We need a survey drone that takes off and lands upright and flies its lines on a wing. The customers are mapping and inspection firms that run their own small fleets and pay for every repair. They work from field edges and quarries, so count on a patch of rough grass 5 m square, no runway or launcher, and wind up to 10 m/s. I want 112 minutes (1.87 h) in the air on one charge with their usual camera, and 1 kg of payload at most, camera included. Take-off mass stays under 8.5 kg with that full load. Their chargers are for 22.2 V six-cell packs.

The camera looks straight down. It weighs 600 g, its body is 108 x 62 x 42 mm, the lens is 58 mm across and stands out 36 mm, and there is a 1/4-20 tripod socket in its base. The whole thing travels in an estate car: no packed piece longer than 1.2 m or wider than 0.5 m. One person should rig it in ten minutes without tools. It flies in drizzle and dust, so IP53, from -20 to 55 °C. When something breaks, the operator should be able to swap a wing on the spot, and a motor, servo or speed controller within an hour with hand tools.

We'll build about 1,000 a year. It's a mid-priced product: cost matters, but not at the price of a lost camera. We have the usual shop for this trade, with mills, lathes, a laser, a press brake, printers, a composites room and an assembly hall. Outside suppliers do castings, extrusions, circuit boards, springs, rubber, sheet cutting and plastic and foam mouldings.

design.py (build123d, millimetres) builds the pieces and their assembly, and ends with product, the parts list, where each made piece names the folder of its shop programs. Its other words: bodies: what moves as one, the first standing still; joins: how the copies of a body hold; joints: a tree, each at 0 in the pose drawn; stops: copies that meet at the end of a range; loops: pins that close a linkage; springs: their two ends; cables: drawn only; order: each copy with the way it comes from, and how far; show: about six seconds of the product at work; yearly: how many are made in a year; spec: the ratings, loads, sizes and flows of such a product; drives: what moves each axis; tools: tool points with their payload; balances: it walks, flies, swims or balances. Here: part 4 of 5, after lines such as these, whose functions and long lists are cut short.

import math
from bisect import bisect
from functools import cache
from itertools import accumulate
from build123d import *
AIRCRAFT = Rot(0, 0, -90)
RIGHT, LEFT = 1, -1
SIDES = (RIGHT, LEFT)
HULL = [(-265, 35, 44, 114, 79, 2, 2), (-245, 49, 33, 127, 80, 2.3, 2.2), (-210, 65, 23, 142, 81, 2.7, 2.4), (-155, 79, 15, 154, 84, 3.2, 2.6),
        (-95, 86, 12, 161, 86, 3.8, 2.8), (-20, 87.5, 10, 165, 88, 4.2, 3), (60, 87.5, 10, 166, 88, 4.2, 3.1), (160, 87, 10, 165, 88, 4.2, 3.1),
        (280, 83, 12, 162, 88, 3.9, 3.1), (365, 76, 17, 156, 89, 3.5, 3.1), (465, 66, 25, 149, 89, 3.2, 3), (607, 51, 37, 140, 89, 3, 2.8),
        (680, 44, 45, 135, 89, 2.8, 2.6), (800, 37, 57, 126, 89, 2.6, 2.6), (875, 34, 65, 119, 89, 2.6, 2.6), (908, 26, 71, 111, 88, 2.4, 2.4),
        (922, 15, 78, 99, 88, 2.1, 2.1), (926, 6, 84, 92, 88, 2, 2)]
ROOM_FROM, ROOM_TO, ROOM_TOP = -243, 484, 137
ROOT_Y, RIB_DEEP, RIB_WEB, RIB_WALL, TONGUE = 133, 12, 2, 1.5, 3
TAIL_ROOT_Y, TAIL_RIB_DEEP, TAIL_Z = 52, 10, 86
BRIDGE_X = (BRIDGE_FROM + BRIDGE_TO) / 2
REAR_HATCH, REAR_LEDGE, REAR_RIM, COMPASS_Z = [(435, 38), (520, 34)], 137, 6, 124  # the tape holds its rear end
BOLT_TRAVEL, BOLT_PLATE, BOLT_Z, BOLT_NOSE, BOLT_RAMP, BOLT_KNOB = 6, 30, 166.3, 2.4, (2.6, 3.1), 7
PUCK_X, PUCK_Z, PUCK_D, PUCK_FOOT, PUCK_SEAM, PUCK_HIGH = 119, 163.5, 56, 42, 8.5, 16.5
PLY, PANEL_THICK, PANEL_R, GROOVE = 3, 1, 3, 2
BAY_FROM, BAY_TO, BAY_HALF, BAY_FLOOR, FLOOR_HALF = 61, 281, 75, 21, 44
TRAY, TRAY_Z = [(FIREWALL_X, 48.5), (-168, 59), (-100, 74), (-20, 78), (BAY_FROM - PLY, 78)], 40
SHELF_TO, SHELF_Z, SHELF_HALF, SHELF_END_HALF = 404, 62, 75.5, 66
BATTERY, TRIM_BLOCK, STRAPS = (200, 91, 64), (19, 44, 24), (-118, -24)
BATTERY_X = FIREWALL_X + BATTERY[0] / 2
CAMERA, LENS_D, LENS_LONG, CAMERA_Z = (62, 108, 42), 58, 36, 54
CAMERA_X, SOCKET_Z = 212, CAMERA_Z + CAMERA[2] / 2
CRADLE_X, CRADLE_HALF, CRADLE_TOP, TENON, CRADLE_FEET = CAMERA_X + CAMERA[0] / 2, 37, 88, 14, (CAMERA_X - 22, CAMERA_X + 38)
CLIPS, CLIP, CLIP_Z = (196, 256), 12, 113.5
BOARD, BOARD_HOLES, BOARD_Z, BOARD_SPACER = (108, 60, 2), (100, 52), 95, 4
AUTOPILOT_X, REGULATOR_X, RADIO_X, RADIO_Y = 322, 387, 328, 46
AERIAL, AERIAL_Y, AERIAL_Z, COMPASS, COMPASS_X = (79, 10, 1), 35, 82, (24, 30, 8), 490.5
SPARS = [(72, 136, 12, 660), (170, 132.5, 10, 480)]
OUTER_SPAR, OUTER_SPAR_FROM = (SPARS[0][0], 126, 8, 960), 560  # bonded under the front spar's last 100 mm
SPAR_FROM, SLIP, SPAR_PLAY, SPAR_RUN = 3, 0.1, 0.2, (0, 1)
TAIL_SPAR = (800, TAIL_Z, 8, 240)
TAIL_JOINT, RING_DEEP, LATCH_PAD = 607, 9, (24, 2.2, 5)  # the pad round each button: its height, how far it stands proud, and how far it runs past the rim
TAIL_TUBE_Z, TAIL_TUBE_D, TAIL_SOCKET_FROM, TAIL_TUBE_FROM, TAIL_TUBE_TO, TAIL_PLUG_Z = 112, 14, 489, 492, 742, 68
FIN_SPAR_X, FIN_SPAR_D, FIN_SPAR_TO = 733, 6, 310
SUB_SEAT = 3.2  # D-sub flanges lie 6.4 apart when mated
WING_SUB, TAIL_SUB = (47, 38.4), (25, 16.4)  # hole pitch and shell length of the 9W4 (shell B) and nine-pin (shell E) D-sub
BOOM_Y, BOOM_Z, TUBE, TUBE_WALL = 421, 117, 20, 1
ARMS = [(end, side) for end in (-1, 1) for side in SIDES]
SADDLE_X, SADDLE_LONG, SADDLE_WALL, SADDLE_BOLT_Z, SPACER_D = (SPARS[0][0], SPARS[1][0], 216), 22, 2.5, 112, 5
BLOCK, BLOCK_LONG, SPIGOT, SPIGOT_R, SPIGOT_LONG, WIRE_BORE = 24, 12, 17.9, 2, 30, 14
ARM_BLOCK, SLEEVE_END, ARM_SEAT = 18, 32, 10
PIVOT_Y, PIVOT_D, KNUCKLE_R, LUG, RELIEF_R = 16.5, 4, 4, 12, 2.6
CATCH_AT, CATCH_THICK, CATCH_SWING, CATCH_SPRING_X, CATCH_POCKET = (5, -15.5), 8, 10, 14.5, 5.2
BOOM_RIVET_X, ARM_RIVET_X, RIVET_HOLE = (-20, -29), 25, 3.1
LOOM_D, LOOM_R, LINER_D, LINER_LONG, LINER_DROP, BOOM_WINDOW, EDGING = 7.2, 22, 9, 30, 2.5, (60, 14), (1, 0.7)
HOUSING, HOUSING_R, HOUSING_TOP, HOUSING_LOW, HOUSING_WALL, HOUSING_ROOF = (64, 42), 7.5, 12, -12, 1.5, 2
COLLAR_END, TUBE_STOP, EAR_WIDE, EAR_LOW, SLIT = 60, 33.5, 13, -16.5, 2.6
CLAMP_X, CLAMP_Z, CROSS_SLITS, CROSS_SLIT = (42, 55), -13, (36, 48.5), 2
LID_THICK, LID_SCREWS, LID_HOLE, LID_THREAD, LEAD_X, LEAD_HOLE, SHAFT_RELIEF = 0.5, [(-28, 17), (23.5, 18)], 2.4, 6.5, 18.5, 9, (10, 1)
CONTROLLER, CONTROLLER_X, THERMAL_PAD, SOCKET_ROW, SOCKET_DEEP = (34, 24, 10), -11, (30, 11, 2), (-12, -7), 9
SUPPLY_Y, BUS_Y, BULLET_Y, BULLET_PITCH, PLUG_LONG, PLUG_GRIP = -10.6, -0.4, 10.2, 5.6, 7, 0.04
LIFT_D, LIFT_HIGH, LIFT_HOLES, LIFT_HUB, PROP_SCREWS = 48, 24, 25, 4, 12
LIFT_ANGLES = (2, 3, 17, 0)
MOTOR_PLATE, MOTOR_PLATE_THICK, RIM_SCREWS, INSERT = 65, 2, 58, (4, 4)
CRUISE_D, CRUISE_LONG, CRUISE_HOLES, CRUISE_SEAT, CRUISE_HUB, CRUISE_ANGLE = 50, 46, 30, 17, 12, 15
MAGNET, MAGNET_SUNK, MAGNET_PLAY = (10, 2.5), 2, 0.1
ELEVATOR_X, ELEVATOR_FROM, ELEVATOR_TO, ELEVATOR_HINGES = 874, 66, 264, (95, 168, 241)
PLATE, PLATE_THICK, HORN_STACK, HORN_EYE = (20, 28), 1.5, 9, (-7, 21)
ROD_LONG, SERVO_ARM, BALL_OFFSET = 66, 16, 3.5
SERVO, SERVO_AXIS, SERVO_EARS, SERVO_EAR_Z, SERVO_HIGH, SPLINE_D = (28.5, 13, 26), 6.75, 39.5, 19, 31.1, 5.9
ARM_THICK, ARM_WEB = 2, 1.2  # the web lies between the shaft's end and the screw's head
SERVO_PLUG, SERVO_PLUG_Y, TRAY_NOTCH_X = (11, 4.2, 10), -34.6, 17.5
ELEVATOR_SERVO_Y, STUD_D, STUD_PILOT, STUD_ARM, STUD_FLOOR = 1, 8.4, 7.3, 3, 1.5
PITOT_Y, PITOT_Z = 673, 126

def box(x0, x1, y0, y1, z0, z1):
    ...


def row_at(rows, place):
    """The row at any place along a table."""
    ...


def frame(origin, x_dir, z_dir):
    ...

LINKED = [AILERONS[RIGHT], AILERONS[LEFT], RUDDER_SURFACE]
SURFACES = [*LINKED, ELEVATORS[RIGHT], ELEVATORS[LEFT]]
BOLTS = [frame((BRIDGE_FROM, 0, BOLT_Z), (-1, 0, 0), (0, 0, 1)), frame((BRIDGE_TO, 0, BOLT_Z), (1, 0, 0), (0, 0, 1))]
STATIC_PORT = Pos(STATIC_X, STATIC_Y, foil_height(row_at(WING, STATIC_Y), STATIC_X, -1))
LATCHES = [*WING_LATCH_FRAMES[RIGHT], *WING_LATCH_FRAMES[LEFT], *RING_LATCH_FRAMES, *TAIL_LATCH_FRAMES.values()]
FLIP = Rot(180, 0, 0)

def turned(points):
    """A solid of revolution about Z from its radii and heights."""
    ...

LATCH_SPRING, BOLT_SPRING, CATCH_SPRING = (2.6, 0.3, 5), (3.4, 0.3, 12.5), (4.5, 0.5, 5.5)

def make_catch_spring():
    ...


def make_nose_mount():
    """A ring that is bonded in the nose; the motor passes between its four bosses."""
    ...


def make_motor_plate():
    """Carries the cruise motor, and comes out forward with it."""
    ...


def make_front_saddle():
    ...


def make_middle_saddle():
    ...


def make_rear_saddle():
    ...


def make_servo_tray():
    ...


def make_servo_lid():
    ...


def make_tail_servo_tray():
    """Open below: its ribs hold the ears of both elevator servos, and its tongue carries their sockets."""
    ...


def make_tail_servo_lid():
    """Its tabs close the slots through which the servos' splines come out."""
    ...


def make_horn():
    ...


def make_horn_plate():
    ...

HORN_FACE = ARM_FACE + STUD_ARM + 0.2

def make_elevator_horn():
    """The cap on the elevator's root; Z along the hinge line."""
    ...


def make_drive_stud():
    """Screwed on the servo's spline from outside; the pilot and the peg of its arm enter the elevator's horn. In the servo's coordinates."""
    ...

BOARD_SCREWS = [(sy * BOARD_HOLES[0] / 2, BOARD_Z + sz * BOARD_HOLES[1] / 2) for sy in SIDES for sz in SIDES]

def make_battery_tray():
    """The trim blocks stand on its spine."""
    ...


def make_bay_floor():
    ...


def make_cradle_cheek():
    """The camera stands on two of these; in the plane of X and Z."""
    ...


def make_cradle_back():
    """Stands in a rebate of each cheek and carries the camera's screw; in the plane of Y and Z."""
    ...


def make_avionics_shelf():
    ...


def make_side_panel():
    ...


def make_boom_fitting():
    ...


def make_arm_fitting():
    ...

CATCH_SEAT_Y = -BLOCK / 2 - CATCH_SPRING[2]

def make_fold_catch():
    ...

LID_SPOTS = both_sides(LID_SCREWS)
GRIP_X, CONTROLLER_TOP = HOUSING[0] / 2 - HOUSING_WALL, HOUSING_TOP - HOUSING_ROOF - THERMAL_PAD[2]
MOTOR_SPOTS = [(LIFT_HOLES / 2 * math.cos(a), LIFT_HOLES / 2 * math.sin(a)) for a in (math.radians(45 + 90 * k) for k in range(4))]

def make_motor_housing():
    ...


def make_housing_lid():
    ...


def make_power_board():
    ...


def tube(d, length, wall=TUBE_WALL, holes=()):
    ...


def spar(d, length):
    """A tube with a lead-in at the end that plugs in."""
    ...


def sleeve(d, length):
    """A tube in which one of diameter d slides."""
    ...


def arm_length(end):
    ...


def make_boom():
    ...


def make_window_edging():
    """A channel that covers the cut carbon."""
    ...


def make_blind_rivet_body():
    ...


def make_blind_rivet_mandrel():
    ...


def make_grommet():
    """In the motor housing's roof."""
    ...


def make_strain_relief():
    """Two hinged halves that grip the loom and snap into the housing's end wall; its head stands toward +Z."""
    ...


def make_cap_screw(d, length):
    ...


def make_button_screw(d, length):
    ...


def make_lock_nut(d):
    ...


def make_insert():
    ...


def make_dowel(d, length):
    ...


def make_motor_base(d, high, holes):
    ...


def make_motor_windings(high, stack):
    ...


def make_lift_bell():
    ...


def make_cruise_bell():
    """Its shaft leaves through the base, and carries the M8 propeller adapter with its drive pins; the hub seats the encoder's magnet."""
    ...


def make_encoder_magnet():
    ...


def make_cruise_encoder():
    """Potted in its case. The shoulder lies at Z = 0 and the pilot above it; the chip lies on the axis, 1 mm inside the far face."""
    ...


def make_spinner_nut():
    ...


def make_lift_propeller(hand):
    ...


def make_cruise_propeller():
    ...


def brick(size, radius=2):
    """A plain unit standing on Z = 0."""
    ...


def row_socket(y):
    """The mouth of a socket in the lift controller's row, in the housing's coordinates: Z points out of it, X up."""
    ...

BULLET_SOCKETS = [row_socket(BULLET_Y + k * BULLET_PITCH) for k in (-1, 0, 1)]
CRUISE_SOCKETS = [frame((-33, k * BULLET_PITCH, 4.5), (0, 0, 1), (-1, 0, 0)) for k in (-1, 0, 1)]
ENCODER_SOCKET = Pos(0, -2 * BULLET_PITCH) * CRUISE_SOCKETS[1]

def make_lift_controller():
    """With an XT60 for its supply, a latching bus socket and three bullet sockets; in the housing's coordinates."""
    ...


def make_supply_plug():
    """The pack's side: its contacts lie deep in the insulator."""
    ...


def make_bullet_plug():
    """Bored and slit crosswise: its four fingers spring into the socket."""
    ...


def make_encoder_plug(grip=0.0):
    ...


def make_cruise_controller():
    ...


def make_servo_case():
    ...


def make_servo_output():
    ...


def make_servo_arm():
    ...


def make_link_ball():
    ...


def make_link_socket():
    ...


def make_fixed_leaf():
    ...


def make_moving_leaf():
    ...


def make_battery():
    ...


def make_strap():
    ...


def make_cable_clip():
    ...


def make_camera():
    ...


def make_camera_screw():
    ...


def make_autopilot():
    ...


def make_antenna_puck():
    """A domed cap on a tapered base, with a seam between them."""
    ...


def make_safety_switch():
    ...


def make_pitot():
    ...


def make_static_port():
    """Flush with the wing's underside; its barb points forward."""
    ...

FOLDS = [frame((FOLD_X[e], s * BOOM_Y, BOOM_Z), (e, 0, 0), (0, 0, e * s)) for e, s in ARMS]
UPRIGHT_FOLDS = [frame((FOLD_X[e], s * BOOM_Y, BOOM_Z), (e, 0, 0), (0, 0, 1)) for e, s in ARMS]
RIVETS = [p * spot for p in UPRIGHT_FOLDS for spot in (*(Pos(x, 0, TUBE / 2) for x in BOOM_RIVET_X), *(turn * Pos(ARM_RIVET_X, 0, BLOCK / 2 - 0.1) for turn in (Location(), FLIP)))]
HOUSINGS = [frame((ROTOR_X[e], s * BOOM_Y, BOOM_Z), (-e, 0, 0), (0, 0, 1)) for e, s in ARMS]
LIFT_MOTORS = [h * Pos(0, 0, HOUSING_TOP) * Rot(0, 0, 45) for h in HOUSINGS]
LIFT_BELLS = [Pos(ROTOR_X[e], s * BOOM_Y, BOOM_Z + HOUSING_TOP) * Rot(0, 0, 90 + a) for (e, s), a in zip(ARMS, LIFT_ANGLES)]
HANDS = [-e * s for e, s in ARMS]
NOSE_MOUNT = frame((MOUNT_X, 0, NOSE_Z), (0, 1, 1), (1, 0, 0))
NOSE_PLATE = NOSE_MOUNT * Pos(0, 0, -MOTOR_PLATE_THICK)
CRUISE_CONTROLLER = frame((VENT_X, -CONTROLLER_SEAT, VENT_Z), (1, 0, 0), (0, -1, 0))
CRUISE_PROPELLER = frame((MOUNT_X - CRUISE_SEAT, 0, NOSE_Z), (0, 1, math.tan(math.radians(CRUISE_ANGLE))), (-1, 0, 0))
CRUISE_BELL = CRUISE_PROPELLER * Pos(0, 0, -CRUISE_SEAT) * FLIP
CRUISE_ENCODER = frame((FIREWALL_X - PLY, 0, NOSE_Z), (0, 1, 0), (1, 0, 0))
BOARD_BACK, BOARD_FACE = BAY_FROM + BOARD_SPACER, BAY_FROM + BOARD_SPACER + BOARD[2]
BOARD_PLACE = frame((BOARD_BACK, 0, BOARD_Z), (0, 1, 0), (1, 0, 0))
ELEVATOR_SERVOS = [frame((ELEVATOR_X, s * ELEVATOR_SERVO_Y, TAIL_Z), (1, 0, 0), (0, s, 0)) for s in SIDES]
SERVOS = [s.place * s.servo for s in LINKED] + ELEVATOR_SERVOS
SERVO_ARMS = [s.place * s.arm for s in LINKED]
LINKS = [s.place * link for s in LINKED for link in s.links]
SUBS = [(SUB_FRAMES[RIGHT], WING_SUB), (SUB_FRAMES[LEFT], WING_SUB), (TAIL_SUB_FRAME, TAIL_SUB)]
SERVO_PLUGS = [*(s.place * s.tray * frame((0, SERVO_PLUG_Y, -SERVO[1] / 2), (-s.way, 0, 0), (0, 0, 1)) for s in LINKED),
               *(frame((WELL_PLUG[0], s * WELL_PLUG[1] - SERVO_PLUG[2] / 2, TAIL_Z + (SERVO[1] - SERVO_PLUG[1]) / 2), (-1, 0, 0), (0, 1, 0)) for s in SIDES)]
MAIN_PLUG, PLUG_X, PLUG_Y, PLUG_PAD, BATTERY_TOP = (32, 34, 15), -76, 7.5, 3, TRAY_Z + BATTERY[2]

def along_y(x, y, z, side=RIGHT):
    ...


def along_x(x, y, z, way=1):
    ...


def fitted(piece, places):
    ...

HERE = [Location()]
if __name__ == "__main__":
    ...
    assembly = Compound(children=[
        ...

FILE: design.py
        *fitted(make_battery_tray(), [Pos(0, 0, TRAY_Z - PLY)]),  # Battery tray
        *fitted(make_bay_floor(), [Pos(0, 0, BAY_FLOOR - PLY)]),  # Bay floor
        *fitted(make_cradle_cheek(), [frame((0, y, 0), (1, 0, 0), (0, -1, 0)) for y in (CRADLE_HALF + PLY, -CRADLE_HALF)]),  # Cradle cheek
        *fitted(make_cradle_back(), [frame((CRADLE_X, 0, 0), (0, 1, 0), (1, 0, 0))]),  # Cradle back
        *fitted(make_avionics_shelf(), [Pos(0, 0, SHELF_Z - PLY)]),  # Avionics shelf
        *fitted(make_side_panel(), [frame((0, y, 0), (1, 0, 0), (0, -1, 0)) for y in (BAY_HALF + PANEL_THICK, -BAY_HALF)]),  # Side panel
        *fitted(make_cable_clip(), [frame((x, s * BAY_HALF, CLIP_Z), (1, 0, 0), (0, -s, 0)) for s in SIDES for x in CLIPS]),  # Cable clip
        *fitted(sleeve(SPARS[0][2], 2 * ROOT_Y), [along_y(SPARS[0][0], -ROOT_Y, SPARS[0][1])]),  # Front cross tube
        *fitted(sleeve(SPARS[1][2], 2 * ROOT_Y), [along_y(SPARS[1][0], -ROOT_Y, SPARS[1][1])]),  # Rear cross tube
        *fitted(sleeve(TAIL_SPAR[2], 2 * TAIL_ROOT_Y), [along_y(TAIL_SPAR[0], -TAIL_ROOT_Y, TAIL_Z)]),  # Tailplane joiner
        *fitted(sleeve(TAIL_TUBE_D, TAIL_JOINT - TAIL_SOCKET_FROM), [along_x(TAIL_SOCKET_FROM, 0, TAIL_TUBE_Z)]),  # Tail sleeve
        *fitted(spar(TAIL_TUBE_D, TAIL_TUBE_TO - TAIL_TUBE_FROM), [along_x(TAIL_TUBE_FROM, 0, TAIL_TUBE_Z)]),  # Tail tube
        *fitted(tube(FIN_SPAR_D, FIN_SPAR_TO - TAIL_TUBE_Z - TAIL_TUBE_D / 2), [Pos(FIN_SPAR_X, 0, TAIL_TUBE_Z + TAIL_TUBE_D / 2)]),  # Fin spar
        *fitted(spar(SPARS[0][2], SPARS[0][3] - SPAR_FROM), [along_y(SPARS[0][0], SPAR_FROM, SPARS[0][1], s) for s in SIDES]),  # Front spar
        *fitted(spar(SPARS[1][2], SPARS[1][3] - SPAR_FROM), [along_y(SPARS[1][0], SPAR_FROM, SPARS[1][1], s) for s in SIDES]),  # Rear spar

        *fitted(tube(OUTER_SPAR[2], OUTER_SPAR[3] - OUTER_SPAR_FROM), [along_y(OUTER_SPAR[0], OUTER_SPAR_FROM, OUTER_SPAR[1], s) for s in SIDES]),  # Outer spar
        *fitted(spar(TAIL_SPAR[2], TAIL_SPAR[3] - SPAR_FROM), [along_y(TAIL_SPAR[0], SPAR_FROM, TAIL_Z, s) for s in SIDES]),  # Tailplane spar
        *fitted(make_boom(), [Pos(0, s * BOOM_Y, BOOM_Z) for s in SIDES]),  # Boom
        *fitted(make_window_edging(), [Pos(0, s * BOOM_Y, BOOM_Z) for s in SIDES]),  # Window edging
        *fitted(tube(SPACER_D, TUBE, 0.9), [along_y(x, BOOM_Y - TUBE / 2, SADDLE_BOLT_Z, s) for s in SIDES for x in SADDLE_X]),  # Boom spacer
        *fitted(make_front_saddle(), [Pos(SADDLE_X[0], s * BOOM_Y, BOOM_Z) for s in SIDES]),  # Front saddle
        *fitted(make_middle_saddle(), [Pos(SADDLE_X[1], s * BOOM_Y, BOOM_Z) for s in SIDES]),  # Middle saddle
        *fitted(make_rear_saddle(), [Pos(SADDLE_X[2], s * BOOM_Y, BOOM_Z) for s in SIDES]),  # Rear saddle
        *fitted(make_cap_screw(3, 30), [along_y(x, BOOM_Y + TUBE / 2 + SADDLE_WALL - 0.05, SADDLE_BOLT_Z, s) for s in SIDES for x in SADDLE_X]),  # Saddle bolt
        *fitted(make_lock_nut(3), [along_y(x, BOOM_Y - TUBE / 2 - SADDLE_WALL + 0.05, SADDLE_BOLT_Z, s) * FLIP for s in SIDES for x in SADDLE_X]),  # Saddle nut
        *fitted(make_boom_fitting(), FOLDS),  # Boom fitting
        *fitted(make_arm_fitting(), FOLDS),  # Arm fitting
        *fitted(make_fold_catch(), FOLDS),  # Fold catch
        *fitted(make_catch_spring(), [p * along_y(CATCH_SPRING_X, CATCH_SEAT_Y, 0) for p in FOLDS]),  # Catch spring
        *fitted(make_dowel(PIVOT_D, BLOCK), [p * Pos(*spot, -BLOCK / 2) for spot in ((0, PIVOT_Y), CATCH_AT) for p in FOLDS]),  # Fold pin
        *fitted(tube(WIRE_BORE - 0.04, BLOCK_LONG, 0.45), [p * along_x(0, 0, 0, -1) for p in FOLDS]),  # Cable bush
        *fitted(tube(WIRE_BORE - 0.04, ARM_SEAT, (WIRE_BORE - 0.04 - LINER_D) / 2), [p * along_x(0, 0, 0) for p in FOLDS]),  # Liner bush
        *fitted(tube(LINER_D - 0.04, LINER_LONG, 0.48), [p * spot for spot in (along_x(-BLOCK_LONG, 0, -LINER_DROP, -1), along_x(0, 0, 0)) for p in UPRIGHT_FOLDS]),  # Loom liner
        *fitted(make_blind_rivet_body(), RIVETS),  # Rivet
        *fitted(make_blind_rivet_mandrel(), RIVETS),  # Rivet mandrel
        *fitted(tube(TUBE, arm_length(-1), holes=[ARM_RIVET_X - ARM_SEAT]), [p * along_x(ARM_SEAT, 0, 0) for p in FOLDS[:2]]),  # Front arm tube
        *fitted(tube(TUBE, arm_length(1), holes=[ARM_RIVET_X - ARM_SEAT]), [p * along_x(ARM_SEAT, 0, 0) for p in FOLDS[2:]]),  # Rear arm tube
        *fitted(make_motor_housing(), HOUSINGS),  # Motor housing
        *fitted(make_cap_screw(3, 12), [p * along_y(x, EAR_WIDE / 2, CLAMP_Z) for p in HOUSINGS for x in CLAMP_X]),  # Clamp screw with thread lock
        *fitted(make_housing_lid(), [p * Pos(0, 0, HOUSING_LOW - LID_THICK) for p in HOUSINGS]),  # Housing lid
        *fitted(make_cap_screw(2, 6), [p * Pos(x, y, HOUSING_LOW - LID_THICK) * FLIP for p in HOUSINGS for x, y in LID_SPOTS]),  # Lid screw with thread lock
        *fitted(make_grommet(), [p * Pos(LEAD_X, 0, HOUSING_TOP - HOUSING_ROOF) for p in HOUSINGS]),  # Grommet
        *fitted(make_strain_relief(), [p * along_x(GRIP_X, 0, 0, -1) for p in HOUSINGS]),  # Strain relief bush
        *fitted(brick(THERMAL_PAD, 0), [p * Pos(CONTROLLER_X, 0, CONTROLLER_TOP) for p in HOUSINGS]),  # Thermal pad
        *fitted(make_lift_controller(), HOUSINGS),  # Lift speed controller
        *fitted(make_supply_plug(), [p * row_socket(SUPPLY_Y) for p in HOUSINGS]),  # Supply plug
        *fitted(make_bullet_plug(), [*(p * s for p in HOUSINGS for s in BULLET_SOCKETS), *(CRUISE_CONTROLLER * s for s in CRUISE_SOCKETS)]),  # Bullet plug
        *fitted(box(-1.5, 1.5, -2, 2, -4, 3), [p * row_socket(BUS_Y) for p in HOUSINGS]),  # Bus plug
        *fitted(make_motor_base(LIFT_D, LIFT_HIGH, LIFT_HOLES), LIFT_MOTORS),  # Lift motor base
        *fitted(make_motor_windings(LIFT_HIGH, 12), LIFT_MOTORS),  # Lift motor stator
        *fitted(make_lift_bell(), LIFT_BELLS),  # Lift motor bell
        *fitted(make_button_screw(3, 6), [*(p * Pos(x, y, HOUSING_TOP - HOUSING_ROOF) * FLIP for p in HOUSINGS for x, y in MOTOR_SPOTS),
                                       *(NOSE_PLATE * Rot(0, 0, 90 * k) * Pos(d / 2, 0, 0) * FLIP for d in (CRUISE_HOLES, RIM_SCREWS) for k in range(4))]),  # Motor screw with thread lock
        *fitted(make_lift_propeller(1), [p * Pos(0, 0, LIFT_HIGH) for p, hand in zip(LIFT_BELLS, HANDS) if hand > 0]),  # Anticlockwise lift propeller
        *fitted(make_lift_propeller(-1), [p * Pos(0, 0, LIFT_HIGH) for p, hand in zip(LIFT_BELLS, HANDS) if hand < 0]),  # Clockwise lift propeller
        *fitted(make_button_screw(3, 8), [p * Pos(k * PROP_SCREWS / 2, 0, LIFT_HIGH + LIFT_HUB) for p in LIFT_BELLS for k in SIDES]),  # Propeller screw with thread lock
        *fitted(make_nose_mount(), [NOSE_MOUNT]),  # Nose mount
        *fitted(make_insert(), [NOSE_MOUNT * Rot(0, 0, 90 * k) * Pos(RIM_SCREWS / 2, 0, 0) * FLIP for k in range(4)]),  # Nose insert
        *fitted(make_motor_plate(), [NOSE_PLATE]),  # Motor plate
        *fitted(make_motor_base(CRUISE_D, CRUISE_LONG, CRUISE_HOLES), [NOSE_MOUNT]),  # Cruise motor base
        *fitted(make_motor_windings(CRUISE_LONG, 20), [NOSE_MOUNT]),  # Cruise motor stator
        *fitted(make_cruise_bell(), [CRUISE_BELL]),  # Cruise motor bell
        *fitted(make_encoder_magnet(), [CRUISE_BELL * Pos(0, 0, CRUISE_LONG - MAGNET_SUNK)]),  # Encoder magnet
        *fitted(make_cruise_encoder(), [CRUISE_ENCODER]),  # Cruise encoder
        *fitted(make_cruise_propeller(), [CRUISE_PROPELLER]),  # Cruise propeller
        *fitted(make_spinner_nut(), [CRUISE_PROPELLER * Pos(0, 0, CRUISE_HUB)]),  # Spinner nut
        *fitted(make_cruise_controller(), [CRUISE_CONTROLLER]),  # Cruise speed controller
        *fitted(make_encoder_plug(), [CRUISE_CONTROLLER * ENCODER_SOCKET]),  # Encoder plug
        *fitted(make_servo_case(), SERVOS),  # Servo case
        *fitted(make_servo_output(), SERVO_ARMS + ELEVATOR_SERVOS),  # Servo output
        *fitted(make_servo_arm(), SERVO_ARMS),  # Servo arm
        *fitted(make_button_screw(2.5, 6), [p * Pos(0, 0, SERVO_HIGH + ARM_WEB) for p in SERVO_ARMS]),  # Arm screw with thread lock
        *fitted(make_servo_tray(), [s.place * s.tray for s in LINKED]),  # Servo tray
        *fitted(make_servo_lid(), [s.place * s.tray for s in LINKED]),  # Servo lid
        *fitted(make_tail_servo_tray(), HERE),  # Tail servo tray
        *fitted(make_tail_servo_lid(), HERE),  # Tail servo lid
        *fitted(brick(SERVO_PLUG, 0.5), [p * Pos(SERVO_PLUG[0] / 2, 0, 0) for p in SERVO_PLUGS]),  # Servo socket
        *fitted(brick(SERVO_PLUG, 0.5), [p * Pos(-SERVO_PLUG[0] / 2, 0, 0) for p in SERVO_PLUGS]),  # Servo plug
        *fitted(make_horn(), [s.place * s.horn for s in LINKED]),  # Horn
        *fitted(make_horn_plate(), [s.place * s.horn for s in LINKED]),  # Horn plate
        *fitted(make_link_ball(), LINKS),  # Link ball
        *fitted(make_link_socket(), LINKS),  # Link socket
        *fitted(turned([(0, -50), (1, -50), (1, 0), (0, 0)]), [p * along_x(8, 0, 0, -1) for p in LINKS[::2]]),  # Pushrod
        *fitted(make_cap_screw(2, 10), [p * Pos(0, 0, BALL_OFFSET - 1) for p in LINKS]),  # Link screw
        *fitted(make_lock_nut(2), [p * Pos(0, 0, -BALL_OFFSET - 1) * FLIP for p in LINKS]),  # Link nut
        *fitted(make_drive_stud(), ELEVATOR_SERVOS),  # Drive stud
        *fitted(make_cap_screw(2.5, 6), [p * Pos(0, 0, SERVO_HIGH + STUD_FLOOR) for p in ELEVATOR_SERVOS]),  # Stud screw with thread lock
        *fitted(make_elevator_horn(), [along_y(ELEVATOR_X, HORN_FACE, TAIL_Z, s) for s in SIDES]),  # Elevator horn
        *fitted(make_fixed_leaf(), [s.place * h for s in SURFACES for h in s.hinges]),  # Fixed hinge leaf
        *fitted(make_moving_leaf(), [s.place * h for s in SURFACES for h in s.hinges]),  # Moving hinge leaf
        *fitted(make_power_board(), [BOARD_PLACE]),  # Power board
        *fitted(tube(6, BOARD_SPACER, 1.4), [along_x(BAY_FROM, y, z) for y, z in BOARD_SCREWS]),  # Board spacer
        *fitted(make_cap_screw(3, 14), [along_x(BAY_FROM - PLY, y, z, -1) for y, z in BOARD_SCREWS]),  # Board screw
        *fitted(make_lock_nut(3), [along_x(BOARD_FACE, y, z) for y, z in BOARD_SCREWS]),  # Board nut
        *fitted(make_battery(), [Pos(BATTERY_X, 0, TRAY_Z)]),  # Battery
        *fitted(make_strap(), [Pos(x, 0, TRAY_Z) for x in STRAPS]),  # Battery strap
        *fitted(brick((24, 30, PLUG_PAD)), [Pos(PLUG_X - MAIN_PLUG[0] / 2, PLUG_Y, BATTERY_TOP)]),  # Plug pad
        *fitted(brick(MAIN_PLUG), [Pos(PLUG_X - MAIN_PLUG[0] / 2, PLUG_Y, BATTERY_TOP + PLUG_PAD)]),  # Battery socket
        *fitted(brick(MAIN_PLUG), [Pos(PLUG_X + MAIN_PLUG[0] / 2, PLUG_Y, BATTERY_TOP + PLUG_PAD)]),  # Battery plug
        *fitted(make_camera(), [Pos(CAMERA_X, 0, CAMERA_Z)]),  # Camera
        *fitted(make_camera_screw(), [along_x(CRADLE_X + PLY, 0, SOCKET_Z)]),  # Camera screw
        *fitted(brick((60, 42, 4)), [Pos(AUTOPILOT_X, 0, SHELF_Z)]),  # Damping pad
        *fitted(make_autopilot(), [Pos(AUTOPILOT_X, 0, SHELF_Z + 4)]),  # Autopilot
        *fitted(brick((33, 55, 13)), [Pos(REGULATOR_X, 0, SHELF_Z)]),  # Servo regulator
        *fitted(brick((36, 20, 9)), [Pos(RADIO_X, -RADIO_Y, SHELF_Z)]),  # Avionics regulator
        *fitted(brick((50, 28, 11)), [Pos(RADIO_X, RADIO_Y, SHELF_Z)]),  # Telemetry radio
        *fitted(brick(AERIAL, 1), [along_x(ROOM_TO, AERIAL_Y, AERIAL_Z, -1)]),  # Telemetry aerial
        *fitted(brick(COMPASS), [Pos(COMPASS_X, 0, COMPASS_Z)]),  # Compass
        *fitted(make_antenna_puck(), [Pos(PUCK_X, 0, PUCK_Z)]),  # Satellite antenna
        *fitted(make_safety_switch(), [Pos(BRIDGE_X, 0, row_at(HULL, BRIDGE_X)[3])]),  # Safety switch
        *fitted(make_pitot(), [Pos(0, PITOT_Y, PITOT_Z)]),  # Pitot
        *fitted(make_static_port(), [STATIC_PORT]),  # Static port
    ])


def at(x, y, z, place=Location()):
    """A point of the aircraft, or of a frame in it, in the product's coordinates."""
    return [round(v, 3) for v in (AIRCRAFT * place * Pos(x, y, z)).position]


def way(x, y, z, place=Location()):
    return [round(v, 6) for v in (Rot(*(AIRCRAFT * place).orientation) * Pos(Vector(x, y, z).normalized())).position]


def named(name, index=0, each=1):
    """The copies of a piece that belong to one of several like groups."""
    return [f"{name}-{index * each + k + 1}" for k in range(each)]


def one(name, index=0):
    return f"{name}-{index + 1}"


def put(copies, toward=None, travel=30, place=Location(), **words):
    step = {"put": [copies] if isinstance(copies, str) else copies, **words}
    return {**step, "from": way(*toward, place), "travel": travel} if toward else step


def put_in(copy, first, then, place):
    """By two straight moves in a frame, from its place outward."""
    return {"put": [copy], "path": [at(*move, Rot(*place.orientation)) for move in (first, then)]}


def group(name, steps, toward, travel, place=Location(), **words):
    return [{"group": name, "steps": steps}, put("@" + name, toward, travel, place, **words)]


def made(names, material, finish, **words):
    return {name: {"folder": name.lower().replace(" ", "_"), "material": material, "finish": finish, **words} for name in names}


def bought(name, material, finish, grams, **words):
    return {"bought": name, "material": material, "finish": finish, "grams": grams, **words}


def carbon(name, grams):
    return bought("roll-wrapped carbon " + name, "carbon fibre", "#232426 plastic", grams)


def thread(d, pitch, start, end, male=False):
    return {"male": male, "d": d, "pitch": pitch, "from": list(start), "to": list(end)}


def base_threads(circle):
    return [thread(3, 0.5, (x * circle / 2, y * circle / 2, 0), (x * circle / 2, y * circle / 2, 4.5)) for x, y in ((1, 0), (0, 1), (-1, 0), (0, -1))]


def sub_threads(sub):
    return [thread(3, 0.5, (s * sub[0] / 2, 0, SUB_SEAT), (s * sub[0] / 2, 0, 6.2)) for s in SIDES]


def servo_angle(surface, angle):
    """How far the servo turns to set its surface to an angle."""
    axis, eye = surface.servo.position, (Rot(0, angle, 0) * surface.horn * Pos(HORN_EYE[0], 0, HORN_EYE[1])).position
    run, rise = eye.X - axis.X, eye.Z - axis.Z
    span = math.hypot(run, rise)
    return round(math.degrees(math.atan2(run, rise) - math.acos((span ** 2 + SERVO_ARM ** 2 - ROD_LONG ** 2) / (2 * span * SERVO_ARM))), 1)


WHITE, GREY, BLACK, ANODISED, STEEL = "#f1f1ef plastic", "#77787a plastic", "#1e1e20 plastic", "black anodised", "blackened steel"
LIFT_MOTOR = "brushless outrunner motor 4112, 460 KV, 22.2 V 350 W, 39 A peak"
CRUISE_UNIT = "brushless outrunner motor 4120, 430 KV, 22.2 V, 79 A peak, with drive pins and a seat for an encoder magnet"
RIVET = "blind rivet ISO 15983 3 x 6, dome, stainless A2, grip 1.5 to 3.5"
SERVO_UNIT = "hobby servo 23 g, metal gears, potentiometer, 6 V, 0.35 N m"
MAIN_CONNECTOR = "QS10-S anti-spark connector, 180 A lasting, 300 A peak"
SERVO_CONNECTOR = "keyed three-pin servo connector, 3 A"
MOTOR_SCREW, PROPELLER_SCREW, CLAMP_SCREW, LID_SCREW, STUD_SCREW, ARM_SCREW = (f"{name} screw with thread lock" for name in ("Motor", "Propeller", "Clamp", "Lid", "Stud", "Arm"))
SADDLES = ["Front saddle", "Middle saddle", "Rear saddle"]
HAND = {RIGHT: "Right", LEFT: "Left"}
ARM_NAMES = [f"{'front' if e < 0 else 'rear'} {HAND[s].lower()}" for e, s in ARMS]
ARM_TUBES = named("Front arm tube", 0, 2) + named("Rear arm tube", 0, 2)
PROPELLERS = [one("Anticlockwise lift propeller" if hand > 0 else "Clockwise lift propeller", k // 2) for k, hand in enumerate(HANDS)]
FLAPS = ["Right aileron", "Left aileron", "Rudder", "Right elevator", "Left elevator"]
FLAP_RANGES = [(-28, 22), (-28, 22), (-25, 25), (-25, 25), (-25, 25)]
FLAP_HOSTS = ["Right wing-1", "Left wing-1", "Left tail half-1", "Right tailplane-1", "Left tailplane-1"]
HATCHES = ["Battery hatch", "Payload hatch"]
PIN_RIBS = [*["Right root rib-1"] * 2, *["Left root rib-1"] * 2, *["Fuselage ring-1"] * 2, "Right tail rib-1", "Left tail rib-1"]
SLIDE_RIBS = [*["Right wing rib-1"] * 2, *["Left wing rib-1"] * 2, *["Tail ring-1"] * 2, "Right tailplane rib-1", "Left tailplane rib-1"]
HALVES, TAIL_HALVES = ["Right fuselage half-1", "Left fuselage half-1"], ["Right tail half-1", "Left tail half-1"]

pieces = {
    **made([f"{h} {n}" for n in ("fuselage half", "tail half", "wing", "inner cover", "outer cover", "aileron", "tailplane", "tailplane cover", "elevator") for h in HAND.values()] + HATCHES, "foam", WHITE),
    **made(["Rudder", "Rear hatch", "Belly cover", "Trim block"], "foam", WHITE), **made(["Belly cushion", "Heel cushion", "Lens boot"], "foam", BLACK),
    **made(["Hatch coaming", "Wing gasket", "Tail gasket"], "foam", BLACK),  # closed-cell EVA, self-adhesive
    **made([f"{h} {n} rib" for n in ("root", "wing", "tail", "tailplane") for h in HAND.values()], "ASA", BLACK),
    **made(["Fuselage ring", "Tail ring", "Latch case", "Hatch bridge", "Bolt plate", "Vent cover", "Servo tray", "Servo lid", "Horn plate", "Elevator horn"], "ASA", BLACK),
    **made(["Tail servo tray", "Tail servo lid"], "ASA", BLACK),
    **made(["Nose mount", "Horn", "Drive stud"], "PA6-GF30", BLACK), **made(SADDLES, "PA6-GF30", GREY),
    **made(["Latch slide"], "acetal (POM)", BLACK), **made(["Hatch bolt"], "acetal (POM)", WHITE),
    **made(["Latch pin"], "stainless steel 304", "stainless steel"),
    **made(["Hanging eye"], "stainless steel 304", STEEL),
    **made(["Latch spring", "Bolt spring", "Catch spring"], "stainless steel 304", "stainless steel"),
    **made(["Firewall", "Front bulkhead", "Rear bulkhead", "Battery tray", "Bay floor", "Cradle cheek", "Cradle back", "Avionics shelf", "Tail former"], "plywood", "black paint"),
    **made(["Side panel", "Board roof", "Hatch sill"], "PC", BLACK), **made(["Bridge cleat"], "ABS", BLACK),
    **made(["Boom fitting", "Arm fitting", "Fold catch"], "aluminium 6061-T6", ANODISED),
    **made(["Motor housing"], "aluminium 6061-T6", ANODISED, threads=[
        *(thread(3, 0.5, (x, -SLIT / 2, CLAMP_Z), (x, -EAR_WIDE / 2, CLAMP_Z)) for x in CLAMP_X),
        *(thread(2, 0.4, (x, y, HOUSING_LOW), (x, y, HOUSING_LOW + LID_THREAD)) for x, y in LID_SPOTS)]),
    **made(["Housing lid", "Motor plate"], "aluminium 5052-H32", ANODISED),
    **made(["Power board"], "FR4", "green"),
    "Front cross tube": carbon("tube 14 x 12.1 x 266", 16), "Rear cross tube": carbon("tube 12 x 10.1 x 266", 14),
    "Tailplane joiner": carbon("tube 10 x 8.1 x 104", 4), "Tail sleeve": carbon("tube 16 x 14.1 x 118", 8), "Tail tube": carbon("tube 14 x 12 x 250", 16),
    "Fin spar": carbon("tube 6 x 4 x 191", 5), "Front spar": carbon("tube 12 x 10 x 657", 35), "Rear spar": carbon("tube 10 x 8 x 477", 21),
    "Outer spar": carbon("tube 8 x 6 x 400", 13.6), "Tailplane spar": carbon("tube 8 x 6 x 237", 8), "Boom": carbon("square tube 20 x 20 x 1, 302 long", 33),
    "Front arm tube": carbon("tube 20 x 18 x 233.5", 22), "Rear arm tube": carbon("tube 20 x 18 x 116.5", 11),
    "Small screw": bought("countersunk thread-forming screw 2 x 8", "stainless steel", STEEL, 0.2, threads=[thread(2, -0.7, (0, 0, -1), (0, 0, -8), True)]),
    "Bridge screw": bought("countersunk thread-forming screw 2 x 10", "stainless steel", STEEL, 0.25, threads=[thread(2, -0.7, (0, 0, -1), (0, 0, -10), True)]),
    "Connector screw": {"bought": "ISO10642 M3x8"}, "Saddle bolt": {"bought": "ISO4762 M3x30", "finish": "black zinc flake"}, "Saddle nut": {"bought": "ISO10511 M3"},
    CLAMP_SCREW: {"bought": "ISO4762 M3x12", "finish": "stainless steel"}, LID_SCREW: {"bought": "ISO4762 M2x6", "finish": "black zinc flake"},
    MOTOR_SCREW: {"bought": "ISO7380 M3x6"}, PROPELLER_SCREW: {"bought": "ISO7380 M3x8", "finish": "black zinc flake"},
    STUD_SCREW: {"bought": "ISO4762 M2.5x6", "finish": "stainless steel"}, ARM_SCREW: {"bought": "ISO7380 M2.5x6", "finish": "stainless steel"},
    "Nose insert": {"bought": "INSERT M3x4"}, "Incidence peg": {"bought": "ISO2338 4x12", "finish": "stainless steel"},
    "Link screw": {"bought": "ISO4762 M2x10", "finish": "stainless steel"}, "Link nut": {"bought": "ISO10511 M2"}, "Pushrod": {"bought": "ROD M2x50"},
    "Board screw": {"bought": "ISO4762 M3x14"}, "Board nut": {"bought": "ISO10511 M3"},
    "Fold pin": {"bought": "ISO2338 4x24", "finish": "stainless steel"},
    "Grommet": bought("rubber grommet for a 9 mm hole, 9 x 7, 2 mm panel", "rubber", "black rubber", 0.2, flexible=True),
    "Cable bush": bought("nylon cable bush 14 x 13 x 12", "nylon", BLACK, 0.2), "Liner bush": bought("round spacer 14 x 9 x 10, nylon", "nylon", BLACK, 1),
    "Loom liner": bought("nylon tube 9 x 8 x 30", "nylon", BLACK, 0.45),
    "Window edging": bought("rubber edge channel for a 1 mm panel, 141 long", "rubber", "black rubber", 0.6, flexible=True),
    "Strain relief bush": bought("strain relief bushing, hole 12.7 x 11.4, round cord 7.2", "pa6", "black plastic", 1.61),
    "Thermal pad": bought("self-adhesive thermal gap pad 30 x 11 x 2, 3 W/mK", "silicone", "grey silicone", 1.6),
    **{f"{h} hatch strip": bought("self-adhesive closed-cell EPDM sealing tape 9 x 2", "foam", "black foam", 0.4) for h in HAND.values()},
    "Boom spacer": bought("round spacer M3 x 20, bore 3.2, outside 5, anodised aluminium", "aluminium 6061", ANODISED, 0.6),
    "Cable clip": bought("self-adhesive cable clip 12 x 12 x 8, nylon", "nylon", BLACK, 0.3),
    "Board spacer": bought("round spacer M3 x 4, bore 3.2, outside 6, nylon", "nylon", "white plastic", 0.1),
    "Rivet": bought(RIVET, "stainless steel", STEEL, 0.37, set=True), "Rivet mandrel": bought(RIVET, "stainless steel", "stainless steel", 0.17, set=True),
    "Wing socket": bought("D-sub 9W4 socket, four 40 A power contacts", "brass and PBT", "nickel", 16, threads=sub_threads(WING_SUB)),
    "Wing plug": bought("D-sub 9W4 plug, four 40 A power contacts", "brass and PBT", "nickel", 16, threads=sub_threads(WING_SUB)),
    "Tail socket": bought("D-sub 9-pin socket, 5 A", "brass and PBT", "nickel", 5, threads=sub_threads(TAIL_SUB)),
    "Tail plug": bought("D-sub 9-pin plug, 5 A", "brass and PBT", "nickel", 5, threads=sub_threads(TAIL_SUB)),
    "Seam tape": bought("black cloth tape 18 mm", "fabric", BLACK, 0.5), "Aerial tape": bought("black cloth tape 18 mm, patches", "fabric", BLACK, 1),
    "Vent tape": bought("black cloth tape 18 mm", "fabric", BLACK, 0.1),
    "Lift motor base": bought(LIFT_MOTOR, "aluminium 7075", ANODISED, 25, threads=base_threads(LIFT_HOLES)),
    "Lift motor stator": bought(LIFT_MOTOR, "copper on silicon steel", "copper", 84),
    "Lift motor bell": bought(LIFT_MOTOR, "aluminium and steel", ANODISED, 68,
                              threads=[thread(3, 0.5, (s * PROP_SCREWS / 2, 0, LIFT_HIGH), (s * PROP_SCREWS / 2, 0, LIFT_HIGH - 5)) for s in SIDES]),
    "Cruise motor base": bought(CRUISE_UNIT, "aluminium 7075", ANODISED, 37, threads=base_threads(CRUISE_HOLES)),
    "Cruise motor stator": bought(CRUISE_UNIT, "copper on silicon steel", "copper", 145),
    "Cruise motor bell": bought(CRUISE_UNIT, "aluminium and steel", ANODISED, 125,
                                threads=[thread(8, 1.25, (0, 0, -CRUISE_SEAT - 8), (0, 0, -CRUISE_SEAT - CRUISE_HUB - 9), True)]),
    "Spinner nut": bought("spinner nut M8", "aluminium 6061", ANODISED, 5, threads=[thread(8, 1.25, (0, 0, 0), (0, 0, 11))]),
    "Anticlockwise lift propeller": bought("carbon propeller 15 x 5 inch, anticlockwise", "carbon fibre", "#38393c plastic", 28),
    "Clockwise lift propeller": bought("carbon propeller 15 x 5 inch, clockwise", "carbon fibre", "#38393c plastic", 28),
    "Cruise propeller": bought("carbon propeller 16 x 12 inch, two drive holes 14 apart", "carbon fibre", BLACK, 45),
    "Cruise encoder": bought("absolute on-axis magnetic angle encoder module MT6816, potted, with shielded lead, PWM output, 25000 rpm, 5 V 15 mA", "PBT and FR4", BLACK, 5),
    "Encoder magnet": bought("diametric disc magnet 10 x 2.5, neodymium N42SH, epoxy-coated", "neodymium", BLACK, 1.5),
    "Encoder plug": bought("JST GH three-pin plug, keyed and latching", "PA6", "white plastic", 0.1),
    "Lift speed controller": bought("brushless speed controller 6S, 50 A burst, CAN", "FR4 and aluminium", BLACK, 49),
    "Bullet plug": bought("gold bullet plug 4 mm with sleeve, 70 A", "brass", "brass", 1.2), "Bus plug": bought("JST GH two-pin plug, keyed and latching", "PA6", "white plastic", 0.1),
    "Supply plug": bought("XT60 plug, keyed, with shrouded contacts and cover, 30 A lasting, 60 A peak", "PA6 and brass", "yellow plastic", 4),
    "Servo socket": bought(SERVO_CONNECTOR, "PA6 and brass", BLACK, 0.6), "Servo plug": bought(SERVO_CONNECTOR, "PA6 and brass", BLACK, 0.4),
    "Cruise speed controller": bought("field-oriented brushless speed controller 6S, 100 A burst, CAN, with encoder input and propeller parking", "FR4 and aluminium", ANODISED, 85),
    "Servo case": bought(SERVO_UNIT, "aluminium and PA6", BLACK, 21),
    "Servo output": bought(SERVO_UNIT, "steel", "steel", 1.6, threads=[thread(2.5, 0.45, (0, 0, SERVO_HIGH), (0, 0, SERVO_HIGH - 6))]),
    "Servo arm": bought(SERVO_UNIT, "PA6-GF30", BLACK, 0.4),

    "Link ball": bought("ball link M2, ball 4.8", "brass", "brass", 0.4),
    "Link socket": bought("ball link M2, ball 4.8", "PA6", BLACK, 0.2, threads=[thread(2, 0.4, (16, 0, 0), (7, 0, 0))]),  # the rod forms this thread, which grips it
    "Fixed hinge leaf": bought("nylon pin hinge 10 x 26", "PA6", GREY, 0.2), "Moving hinge leaf": bought("nylon pin hinge 10 x 26", "PA6", GREY, 0.2),
    "Battery": bought("high-density lithium polymer battery 6S 22.2 V 28 Ah, 250 Wh/kg, 235 A peak, with protection and thermistor", "lithium cells in film", "#55585c plastic", 2480),
    "Battery strap": bought("hook-and-loop strap 20 x 350", "fabric", "black fabric", 6),
    "Plug pad": bought("self-adhesive foam pad 24 x 30 x 3", "foam", "grey foam", 0.3),
    # Woven mesh keeps out dust and spray, and is brushed clean in place
    "Vent screen": bought("woven polyester mesh 96 x 46, water-repellent", "fabric", "black fabric", 0.4),
    "Nose screen": bought("woven polyester mesh 80 x 14, water-repellent", "fabric", "black fabric", 0.1),
    "Port breather": bought("sintered nylon breather plug 6.5 x 4", "nylon", BLACK, 0.1),
    "Battery socket": bought(MAIN_CONNECTOR, "PA6 and copper", BLACK, 24), "Battery plug": bought(MAIN_CONNECTOR, "PA6 and copper", BLACK, 24),
    "Camera": bought("mapping camera 24 MP with 35 mm lens, 5 V 4 W", "magnesium and glass", BLACK, 600,
                     threads=[thread(6.35, 1.27, (CAMERA[0] / 2, 0, CAMERA[2] / 2), (CAMERA[0] / 2 - 8, 0, CAMERA[2] / 2))]),
    "Camera screw": bought("camera thumb screw 1/4-20 x 9", "stainless steel", "stainless steel", 9, threads=[thread(6.35, 1.27, (0, 0, 0), (0, 0, -9), True)]),
    "Damping pad": bought("self-adhesive damping pad 60 x 42 x 4", "foam", "grey foam", 2),
    "Autopilot": bought("flight controller module, 480 MHz, three inertial units, two barometers, 5 V 3 W", "aluminium and FR4", "#c9b26b paint", 75),
    "Servo regulator": bought("regulator module 6 V 10 A", "FR4 and aluminium", "blue plastic", 57),
    "Avionics regulator": bought("regulator module 5 V 3 A", "FR4", "blue plastic", 12),
    "Telemetry radio": bought("telemetry and control radio 900 MHz, 5 V 2 W", "FR4 and ABS", BLACK, 28),
    "Telemetry aerial": bought("self-adhesive flexible dipole 900 MHz, 79 x 10, with coaxial lead", "polyimide and copper", BLACK, 2),
    "Compass": bought("three-axis compass module, 5 V", "ABS and FR4", BLACK, 6),
    "Satellite antenna": bought("GNSS receiver puck, 5 V", "ASA and FR4", "#26262e plastic", 33),
    "Safety switch": bought("safety push switch, 12 mm", "PA6", "#0c0c0c plastic", 3),
    "Pitot": bought("pitot port with digital airspeed sensor, CAN, 5 to 6 V", "brass and FR4", "brass", 6),
    "Static port": bought("flush static port 6 x 8, with a barb for 3 mm hose", "nylon", "white plastic", 0.3),
}

bodies = {"airframe": [], "cruise propeller": ["Cruise motor bell-1", "Encoder magnet-1", "Cruise propeller-1", "Spinner nut-1"]}
joints = [{"name": "cruise propeller", "type": "hinge", "on": "airframe", "moves": "cruise propeller", "at": at(0, 0, 0, NOSE_MOUNT), "axis": way(-1, 0, 0)}]
drives = [{"joint": "cruise propeller", "by": ["Cruise motor stator-1", "Cruise motor bell-1"], "rated": 0.6, "peak": 1.75, "speed": 57300, "brake": False}]
stops, loops, springs = [], [], []
joins = [[*HALVES, "glue"], [*TAIL_HALVES, "glue"], ["Damping pad-1", "Autopilot-1", "glue"], *(["Plug pad-1", c, "glue"] for c in ("Battery-1", "Battery socket-1")),
         *([cheek, host, "glue"] for cheek in named("Cradle cheek", 0, 2) for host in ("Bay floor-1", "Cradle back-1")),
         *([clip, one("Side panel", k), "glue"] for k in (0, 1) for clip in named("Cable clip", k, 2)),
         ["Safety switch-1", "Hatch bridge-1", "glue"], ["Satellite antenna-1", "Payload hatch-1", "glue"], ["Pitot-1", "Right wing-1", "glue"],
         ["Aerial tape-1", HALVES[0], "glue"], ["Vent tape-1", HALVES[1], "glue"], ["Vent cover-1", HALVES[1], "glue"], ["Cruise speed controller-1", HALVES[1], "glue"],
         ["Vent screen-1", HALVES[1], "glue"], ["Port breather-1", HALVES[1], "glue"], ["Nose screen-1", "Firewall-1", "glue"], ["Telemetry aerial-1", HALVES[0], "glue"],
         ["Board roof-1", "Front bulkhead-1", "glue"], ["Lens boot-1", "Bay floor-1", "glue"], ["Seam tape-1", "Rear hatch-1", "glue"], ["Belly cover-1", "Tail servo lid-1", "glue"],
         *([block, "Battery tray-1", "glue"] for block in named("Trim block", 0, 3)),
         *([one("Servo socket", k), tray, "glue"] for k, tray in enumerate(named("Servo tray", 0, 3) + ["Tail servo tray-1"] * 2)),
         *([c, "Avionics shelf-1", "glue"] for c in ("Damping pad-1", "Servo regulator-1", "Avionics regulator-1", "Telemetry radio-1")),
         *([one(n), half, "glue"] for half in HALVES for n in ("Firewall", "Front bulkhead", "Rear bulkhead", "Battery tray", "Bay floor", "Avionics shelf", "Nose mount", "Tail sleeve", "Compass", "Tail former",
                                                               "Front cross tube", "Rear cross tube", "Fuselage ring", "Hatch sill", "Heel cushion", "Seam tape")),
         *([one(n), half, "glue"] for half in TAIL_HALVES for n in ("Tail tube", "Fin spar", "Tailplane joiner", "Tail ring", "Tail servo tray")),
         ["Tail sleeve-1", "Fuselage ring-1", "glue"], ["Tail sleeve-1", "Tail former-1", "glue"], ["Tail tube-1", "Tail ring-1", "glue"],
         ["Hatch coaming-1", "Hatch sill-1", "glue"], ["Tail gasket-1", "Fuselage ring-1", "glue"], ["Static port-1", "Right outer cover-1", "glue"],
         *([insert, "Nose mount-1", "press"] for insert in named("Nose insert", 0, 4)), *([plug, "Cruise speed controller-1", "press"] for plug in (*named("Bullet plug", 4, 3), "Encoder plug-1")),
         ["Encoder magnet-1", "Cruise motor bell-1", "glue"],  # epoxy
         ["Cruise encoder-1", "Firewall-1", "glue"],  # neutral-curing silicone, which seals the seat and lets the encoder be drawn out through the nose
         *([strap, "Battery-1", "tie"] for strap in named("Battery strap", 0, 2))]  # hook-and-loop straps drawn tight

for k, name in enumerate(ARM_NAMES):
    fold, rotor, arm, catch = FOLDS[k], f"{name} rotor", f"{name} arm", f"{name} catch"
    bodies[arm] = [ARM_TUBES[k], one("Fold pin", 4 + k), one("Loom liner", 4 + k),
                   *(one(n, k) for n in ("Arm fitting", "Catch spring", "Fold pin", "Motor housing", "Grommet", "Housing lid", "Lift speed controller", "Lift motor base", "Lift motor stator")),
                   *(one(n, k) for n in ("Liner bush", "Strain relief bush", "Thermal pad", "Supply plug", "Bus plug")), *named("Bullet plug", k, 3),
                   *named("Rivet", 2 * k + 1, 2), *named("Rivet mandrel", 2 * k + 1, 2), *named(CLAMP_SCREW, k, 2), *named(LID_SCREW, k, 4), *named(MOTOR_SCREW, k, 4)]
    bodies[rotor] = [one("Lift motor bell", k), PROPELLERS[k], *named(PROPELLER_SCREW, k, 2)]
    bodies[catch] = [one("Fold catch", k)]
    joints += [{"name": f"{name} fold", "type": "hinge", "on": "airframe", "moves": arm, "at": at(0, PIVOT_Y, 0, fold), "axis": way(0, 0, 1, fold), "range": [0, 90],
                "after": {catch: CATCH_SWING, rotor: 90 - LIFT_ANGLES[k] if HANDS[k] > 0 else 90 + LIFT_ANGLES[k]}, "holds_by": [one("Fold catch", k), one("Boom fitting", k)]},
               {"name": catch, "type": "hinge", "on": arm, "moves": catch, "at": at(*CATCH_AT, 0, fold), "axis": way(0, 0, 1, fold), "range": [0, CATCH_SWING]},
               {"name": rotor, "type": "hinge", "on": arm, "moves": rotor, "at": at(0, 0, 0, LIFT_MOTORS[k]), "axis": way(0, 0, HANDS[k])}]
    drives += [{"joint": rotor, "by": [one("Lift motor stator", k), one("Lift motor bell", k)], "rated": 0.45, "peak": 0.8, "speed": 61200, "brake": False}]
    stops += [*({"joint": f"{name} fold", "at": a, "between": [one("Arm fitting", k), one("Boom fitting", k)]} for a in (0, 90)),
              {"joint": catch, "at": CATCH_SWING, "between": [one("Fold catch", k), one("Arm fitting", k)]}]
    springs += [{"copy": one("Catch spring", k), "from": [arm, at(CATCH_SPRING_X, -BLOCK / 2, 0, fold)], "to": [catch, at(CATCH_SPRING_X, CATCH_SEAT_Y, 0, fold)]}]
    joins += [[one("Fold pin", k), one("Arm fitting", k), "press"], [one("Fold pin", 4 + k), one("Arm fitting", k), "press"],
              *([rivet, one("Boom fitting", k), "stake"] for rivet in named("Rivet", 2 * k, 2)), *([rivet, ARM_TUBES[k], "stake"] for rivet in named("Rivet", 2 * k + 1, 2)),
              *([mandrel, rivet, "crimp"] for mandrel, rivet in zip(named("Rivet mandrel", k, 4), named("Rivet", k, 4))),  # the set body grips the broken stem
              [one("Boom fitting", k), one("Boom", k % 2), "glue"], [one("Arm fitting", k), ARM_TUBES[k], "glue"],  # epoxy carries the rotor's moment; the rivets stop it from peeling
              *([plug, one("Lift speed controller", k), "press"] for plug in (one("Supply plug", k), one("Bus plug", k), *named("Bullet plug", k, 3))),
              *([one(n, k), one("Boom fitting", k), "glue"] for n in ("Cable bush", "Loom liner")), *([one("Liner bush", k), c, "glue"] for c in (one("Arm fitting", k), one("Loom liner", 4 + k))),
              *([one("Thermal pad", k), one(n, k), "glue"] for n in ("Motor housing", "Lift speed controller")),
              [one("Housing lid", k), one("Motor housing", k), "glue"],  # bedded in neutral-curing silicone sealant, which also fills the grommet
              *([one(n, k), one("Motor housing", k), "snap"] for n in ("Grommet", "Strain relief bush")), [one("Motor housing", k), ARM_TUBES[k], "clamp"]]

for k, (flap, surface, span) in enumerate(zip(FLAPS, SURFACES, FLAP_RANGES)):
    name, place = flap.lower(), surface.place
    axis = way(0, 1, 0, place)
    bodies[name] = [one(flap), *named("Moving hinge leaf", k, 3)]
    joints += [{"name": name, "type": "hinge", "on": "airframe", "moves": name, "at": at(0, surface.hinges[1].position.Y, 0, place), "axis": axis, "range": list(span)}]
    joins += [[leaf, one(flap), "glue"] for leaf in named("Moving hinge leaf", k, 3)] + [[leaf, FLAP_HOSTS[k], "glue"] for leaf in named("Fixed hinge leaf", k, 3)]
    drive = {"joint": name, "by": [one("Servo case", k), one("Servo output", k)], "rated": 0.2, "peak": 0.35, "speed": 460, "brake": False}
    if surface in LINKED:
        servo, link = f"{name} servo", f"{name} rod"
        bodies[name] += [one("Horn", k), one("Horn plate", k), one("Small screw", 4 + k), *(one(n, 2 * k + 1) for n in ("Link ball", "Link screw", "Link nut"))]
        bodies[servo] = [one("Servo output", k), one("Servo arm", k), one(ARM_SCREW, k), *(one(n, 2 * k) for n in ("Link ball", "Link screw", "Link nut"))]
        bodies[link] = [one("Pushrod", k), *named("Link socket", k, 2)]
        joints += [{"name": servo, "type": "hinge", "on": "airframe", "moves": servo, "at": at(0, 0, SERVO[2], SERVOS[k]), "axis": axis, "range": [servo_angle(surface, a) for a in span]},
                   {"name": link, "type": "hinge", "on": servo, "moves": link, "at": at(0, 0, 0, LINKS[2 * k]), "axis": axis}]  # ball links that work in one plane
        loops += [{"between": [link, name], "at": at(0, 0, 0, LINKS[2 * k + 1]), "axis": axis}]
        joins += [[one("Servo tray", k), FLAP_HOSTS[k], "glue"], [one("Horn", k), one(flap), "glue"], [one("Horn plate", k), one(flap), "glue"]]
        drives += [{**drive, "joint": servo}]
    else:
        stud, horn = one("Drive stud", k - 3), one("Elevator horn", k - 3)
        bodies[name] += [one("Servo output", k), stud, one(STUD_SCREW, k - 3), horn]
        joins += [[stud, one("Servo output", k), "press"], [horn, one(flap), "glue"]]
        drives += [drive]

for k, (hatch, place) in enumerate(zip(HATCHES, BOLTS)):
    name, bolt = hatch.lower(), hatch.lower() + " bolt"
    bodies[name] = [one(hatch), one("Bolt plate", k), one("Bolt spring", k)] + ["Satellite antenna-1"] * k
    bodies[bolt] = [one("Hatch bolt", k)]
    joints += [{"name": name, "type": "slide", "on": "airframe", "moves": name, "at": at(40, 0, -10, place), "axis": [0, 0, 1], "range": [0, 60], "after": {bolt: BOLT_TRAVEL},
                "comes_out": True, "holds_by": [one("Hatch bolt", k), "Hatch bridge-1"]},
               {"name": bolt, "type": "slide", "on": name, "moves": bolt, "at": at(8, 0, -3.5, place), "axis": way(1, 0, 0, place), "range": [0, BOLT_TRAVEL]}]
    stops += [{"joint": bolt, "at": a, "between": [one("Hatch bolt", k), one("Bolt plate", k)]} for a in (0, BOLT_TRAVEL)]
    springs += [{"copy": one("Bolt spring", k), "from": [name, at(14 + BOLT_SPRING[2], 0, -3.5, place)], "to": [bolt, at(14, 0, -3.5, place)]}]
    joins += [[one("Bolt plate", k), one(hatch), "glue"]]

for k in range(len(LATCHES)):
    joins += [[one("Latch pin", k), PIN_RIBS[k], "glue"], [one("Latch case", k), SLIDE_RIBS[k], "glue"], [one("Latch slide", k), one("Latch pin", k), "snap"]]

for k, side in enumerate(SIDES):
    wing, tailplane, hand = one(f"{HAND[side]} wing"), one(f"{HAND[side]} tailplane"), HAND[side]
    joins += [[one("Window edging", k), one("Boom", k), "snap"]]
    joins += [[a, b, "glue"] for a, b in [
        (one("Bridge cleat", k), HALVES[k]), (one(f"{hand} hatch strip"), HALVES[k]), (one("Wing gasket", k), one(f"{hand} root rib")), (one("Incidence peg", k), one(f"{hand} tail rib")),
        (one("Side panel", k), HALVES[k]), (one("Belly cushion", k), HALVES[k]), (one(f"{hand} root rib"), HALVES[k]), (one(f"{hand} tail rib"), TAIL_HALVES[k]),
        *((one(n), host) for n in ("Front cross tube", "Rear cross tube") for host in (one(f"{hand} root rib"), one("Side panel", k))),
        ("Tailplane joiner-1", one(f"{hand} tail rib")), (one(f"{hand} wing rib"), wing), (one(f"{hand} tailplane rib"), tailplane),
        *((one(n, k), wing) for n in ("Front spar", "Rear spar", "Outer spar", "Boom")), (one(f"{hand} inner cover"), wing), (one(f"{hand} outer cover"), wing),
        *((one(n, k), one(f"{hand} wing rib")) for n in ("Front spar", "Rear spar")), (one("Front spar", k), one("Front saddle", k)),
        (one("Rear spar", k), one("Middle saddle", k)), (one("Outer spar", k), one("Front spar", k)),
        *((piece, one("Boom", k)) for piece in (*named("Boom spacer", k, 3), *(one(n, k) for n in SADDLES))),
        (one("Rear saddle", k), wing), (one("Tailplane spar", k), tailplane), (one(f"{hand} tailplane cover"), tailplane), (one("Tailplane spar", k), one(f"{hand} tailplane rib"))]]


# Order of assembly
def slide_steps(indices):
    """Slide, spring and case go on from the rib's hollow side."""
    return [put([one(n, k) for k in indices], (0, 0, 1), 15, LATCHES[indices[0]]) for n in ("Latch slide", "Latch spring", "Latch case")]


def pin_step(indices):
    return put([one("Latch pin", k) for k in indices], (0, 0, -1), 20, LATCHES[indices[0]])


def sub_steps(copy, k, plug):
    place, z = SUBS[k][0], 1 if plug else -1
    gasket = put([*named("Wing gasket", 0, 2), "Tail gasket-1"][k], (0, 0, 1), 10, place)
    return [put(copy, (0, 0, z), 20, place), put(named("Connector screw", 2 * k + plug, 2), (0, 0, -z), 12, place), *[gasket] * (not plug)]


def hinge_steps(k):
    return [put([one("Fixed hinge leaf", n), one("Moving hinge leaf", n)], (0, 0, 1), 25, SURFACES[k].place) for n in range(3 * k, 3 * k + 3)]


def linkage_steps(k):
    surface, name = LINKED[k], FLAPS[k].lower()
    place, horn, links = surface.place, surface.place * surface.horn, (2 * k, 2 * k + 1)
    ends = [[one("Link ball", n), one("Link socket", n)] for n in links]
    return [*group(name, [put(one(FLAPS[k])), put(one("Horn", k), (0, 0, 1), 20, place), put(one("Horn plate", k), (0, 0, -1), 10, horn),
                          put(one("Small screw", 4 + k), (0, 0, -1), 12, horn)], (1, 0, 0), 70, place),
            *hinge_steps(k), put(one("Servo tray", k), (0, 0, 1), 25, place),
            *group(f"{name} servo", [put([one(n, k) for n in ("Servo case", "Servo output", "Servo arm")]), put(one(ARM_SCREW, k), (0, 0, 1), 10, SERVOS[k])], (0, 0, 1), 25, place),
            put([one("Servo socket", k), one("Servo plug", k)], (0, 0, 1), 25, place), put(one("Servo lid", k), (0, 0, 1), 25, place),
            put([one("Small screw", 7 + n) for n in links], (0, 0, 1), 12, place),
            *group(f"{name} rod", [put(one("Pushrod", k)), *(put(end, (-1, 0, 0), 12, LINKS[n]) for end, n in zip(ends, links))], (0, surface.way, 0), 15, place),
            put([one("Link screw", n) for n in links], (0, surface.way, 0), 14, place), put([one("Link nut", n) for n in links], (0, -surface.way, 0), 6, place)]


def rivet_steps(pair):
    return [put([one("Rivet", n), one("Rivet mandrel", n)], (0, 0, 1), 12, RIVETS[n]) for n in (2 * pair, 2 * pair + 1)]


def arm_steps(k):
    fold, housing = FOLDS[k], HOUSINGS[k]
    motor = [put(one("Motor housing", k)), put(one("Grommet", k), (0, 0, 1), 6), put([one(n, k) for n in ("Lift motor base", "Lift motor stator", "Lift motor bell")], (0, 0, 1), 20),
             put(named(MOTOR_SCREW, k, 4), (0, 0, -1), 30)]
    # With the arm folded, the loom is drawn through it, takes its plugs and is gripped by the bush; the order of the three bullets sets the rotor's hand.
    plugs = [one("Supply plug", k), one("Bus plug", k), *named("Bullet plug", k, 3)]
    wiring = [put_in(one("Strain relief bush", k), (-12, 0, 0), (0, 0, -25), housing), put(one("Thermal pad", k), (0, 0, -1), 25), put(one("Lift speed controller", k), (0, 0, -1), 25),
              *(put_in(plug, (10, 0, 0), (0, 0, -15), housing) for plug in plugs)]
    arm = [put(one("Arm fitting", k)), put(one("Liner bush", k), (-1, 0, 0), 16, fold), put(ARM_TUBES[k], (1, 0, 0), 30, fold), *rivet_steps(2 * k + 1), put(one("Loom liner", 4 + k), (-1, 0, 0), 36, fold),
           *group(f"{ARM_NAMES[k]} motor", motor, (1, 0, 0), 35, fold), put(named(CLAMP_SCREW, k, 2), (0, 1, 0), 18, housing)]
    return [*group(f"{ARM_NAMES[k]} arm", arm, (1, 0, 0), 30, fold), put(one("Fold pin", k), (0, 0, 1), 30),
            put(one("Catch spring", k), (0, -1, 0), 15, fold), put(one("Fold catch", k), (0, -1, 0), 15, fold), put(one("Fold pin", 4 + k), (0, 0, 1), 30),
            *wiring, put(one("Housing lid", k), (0, 0, -1), 15), put(named(LID_SCREW, k, 4), (0, 0, -1), 10)]
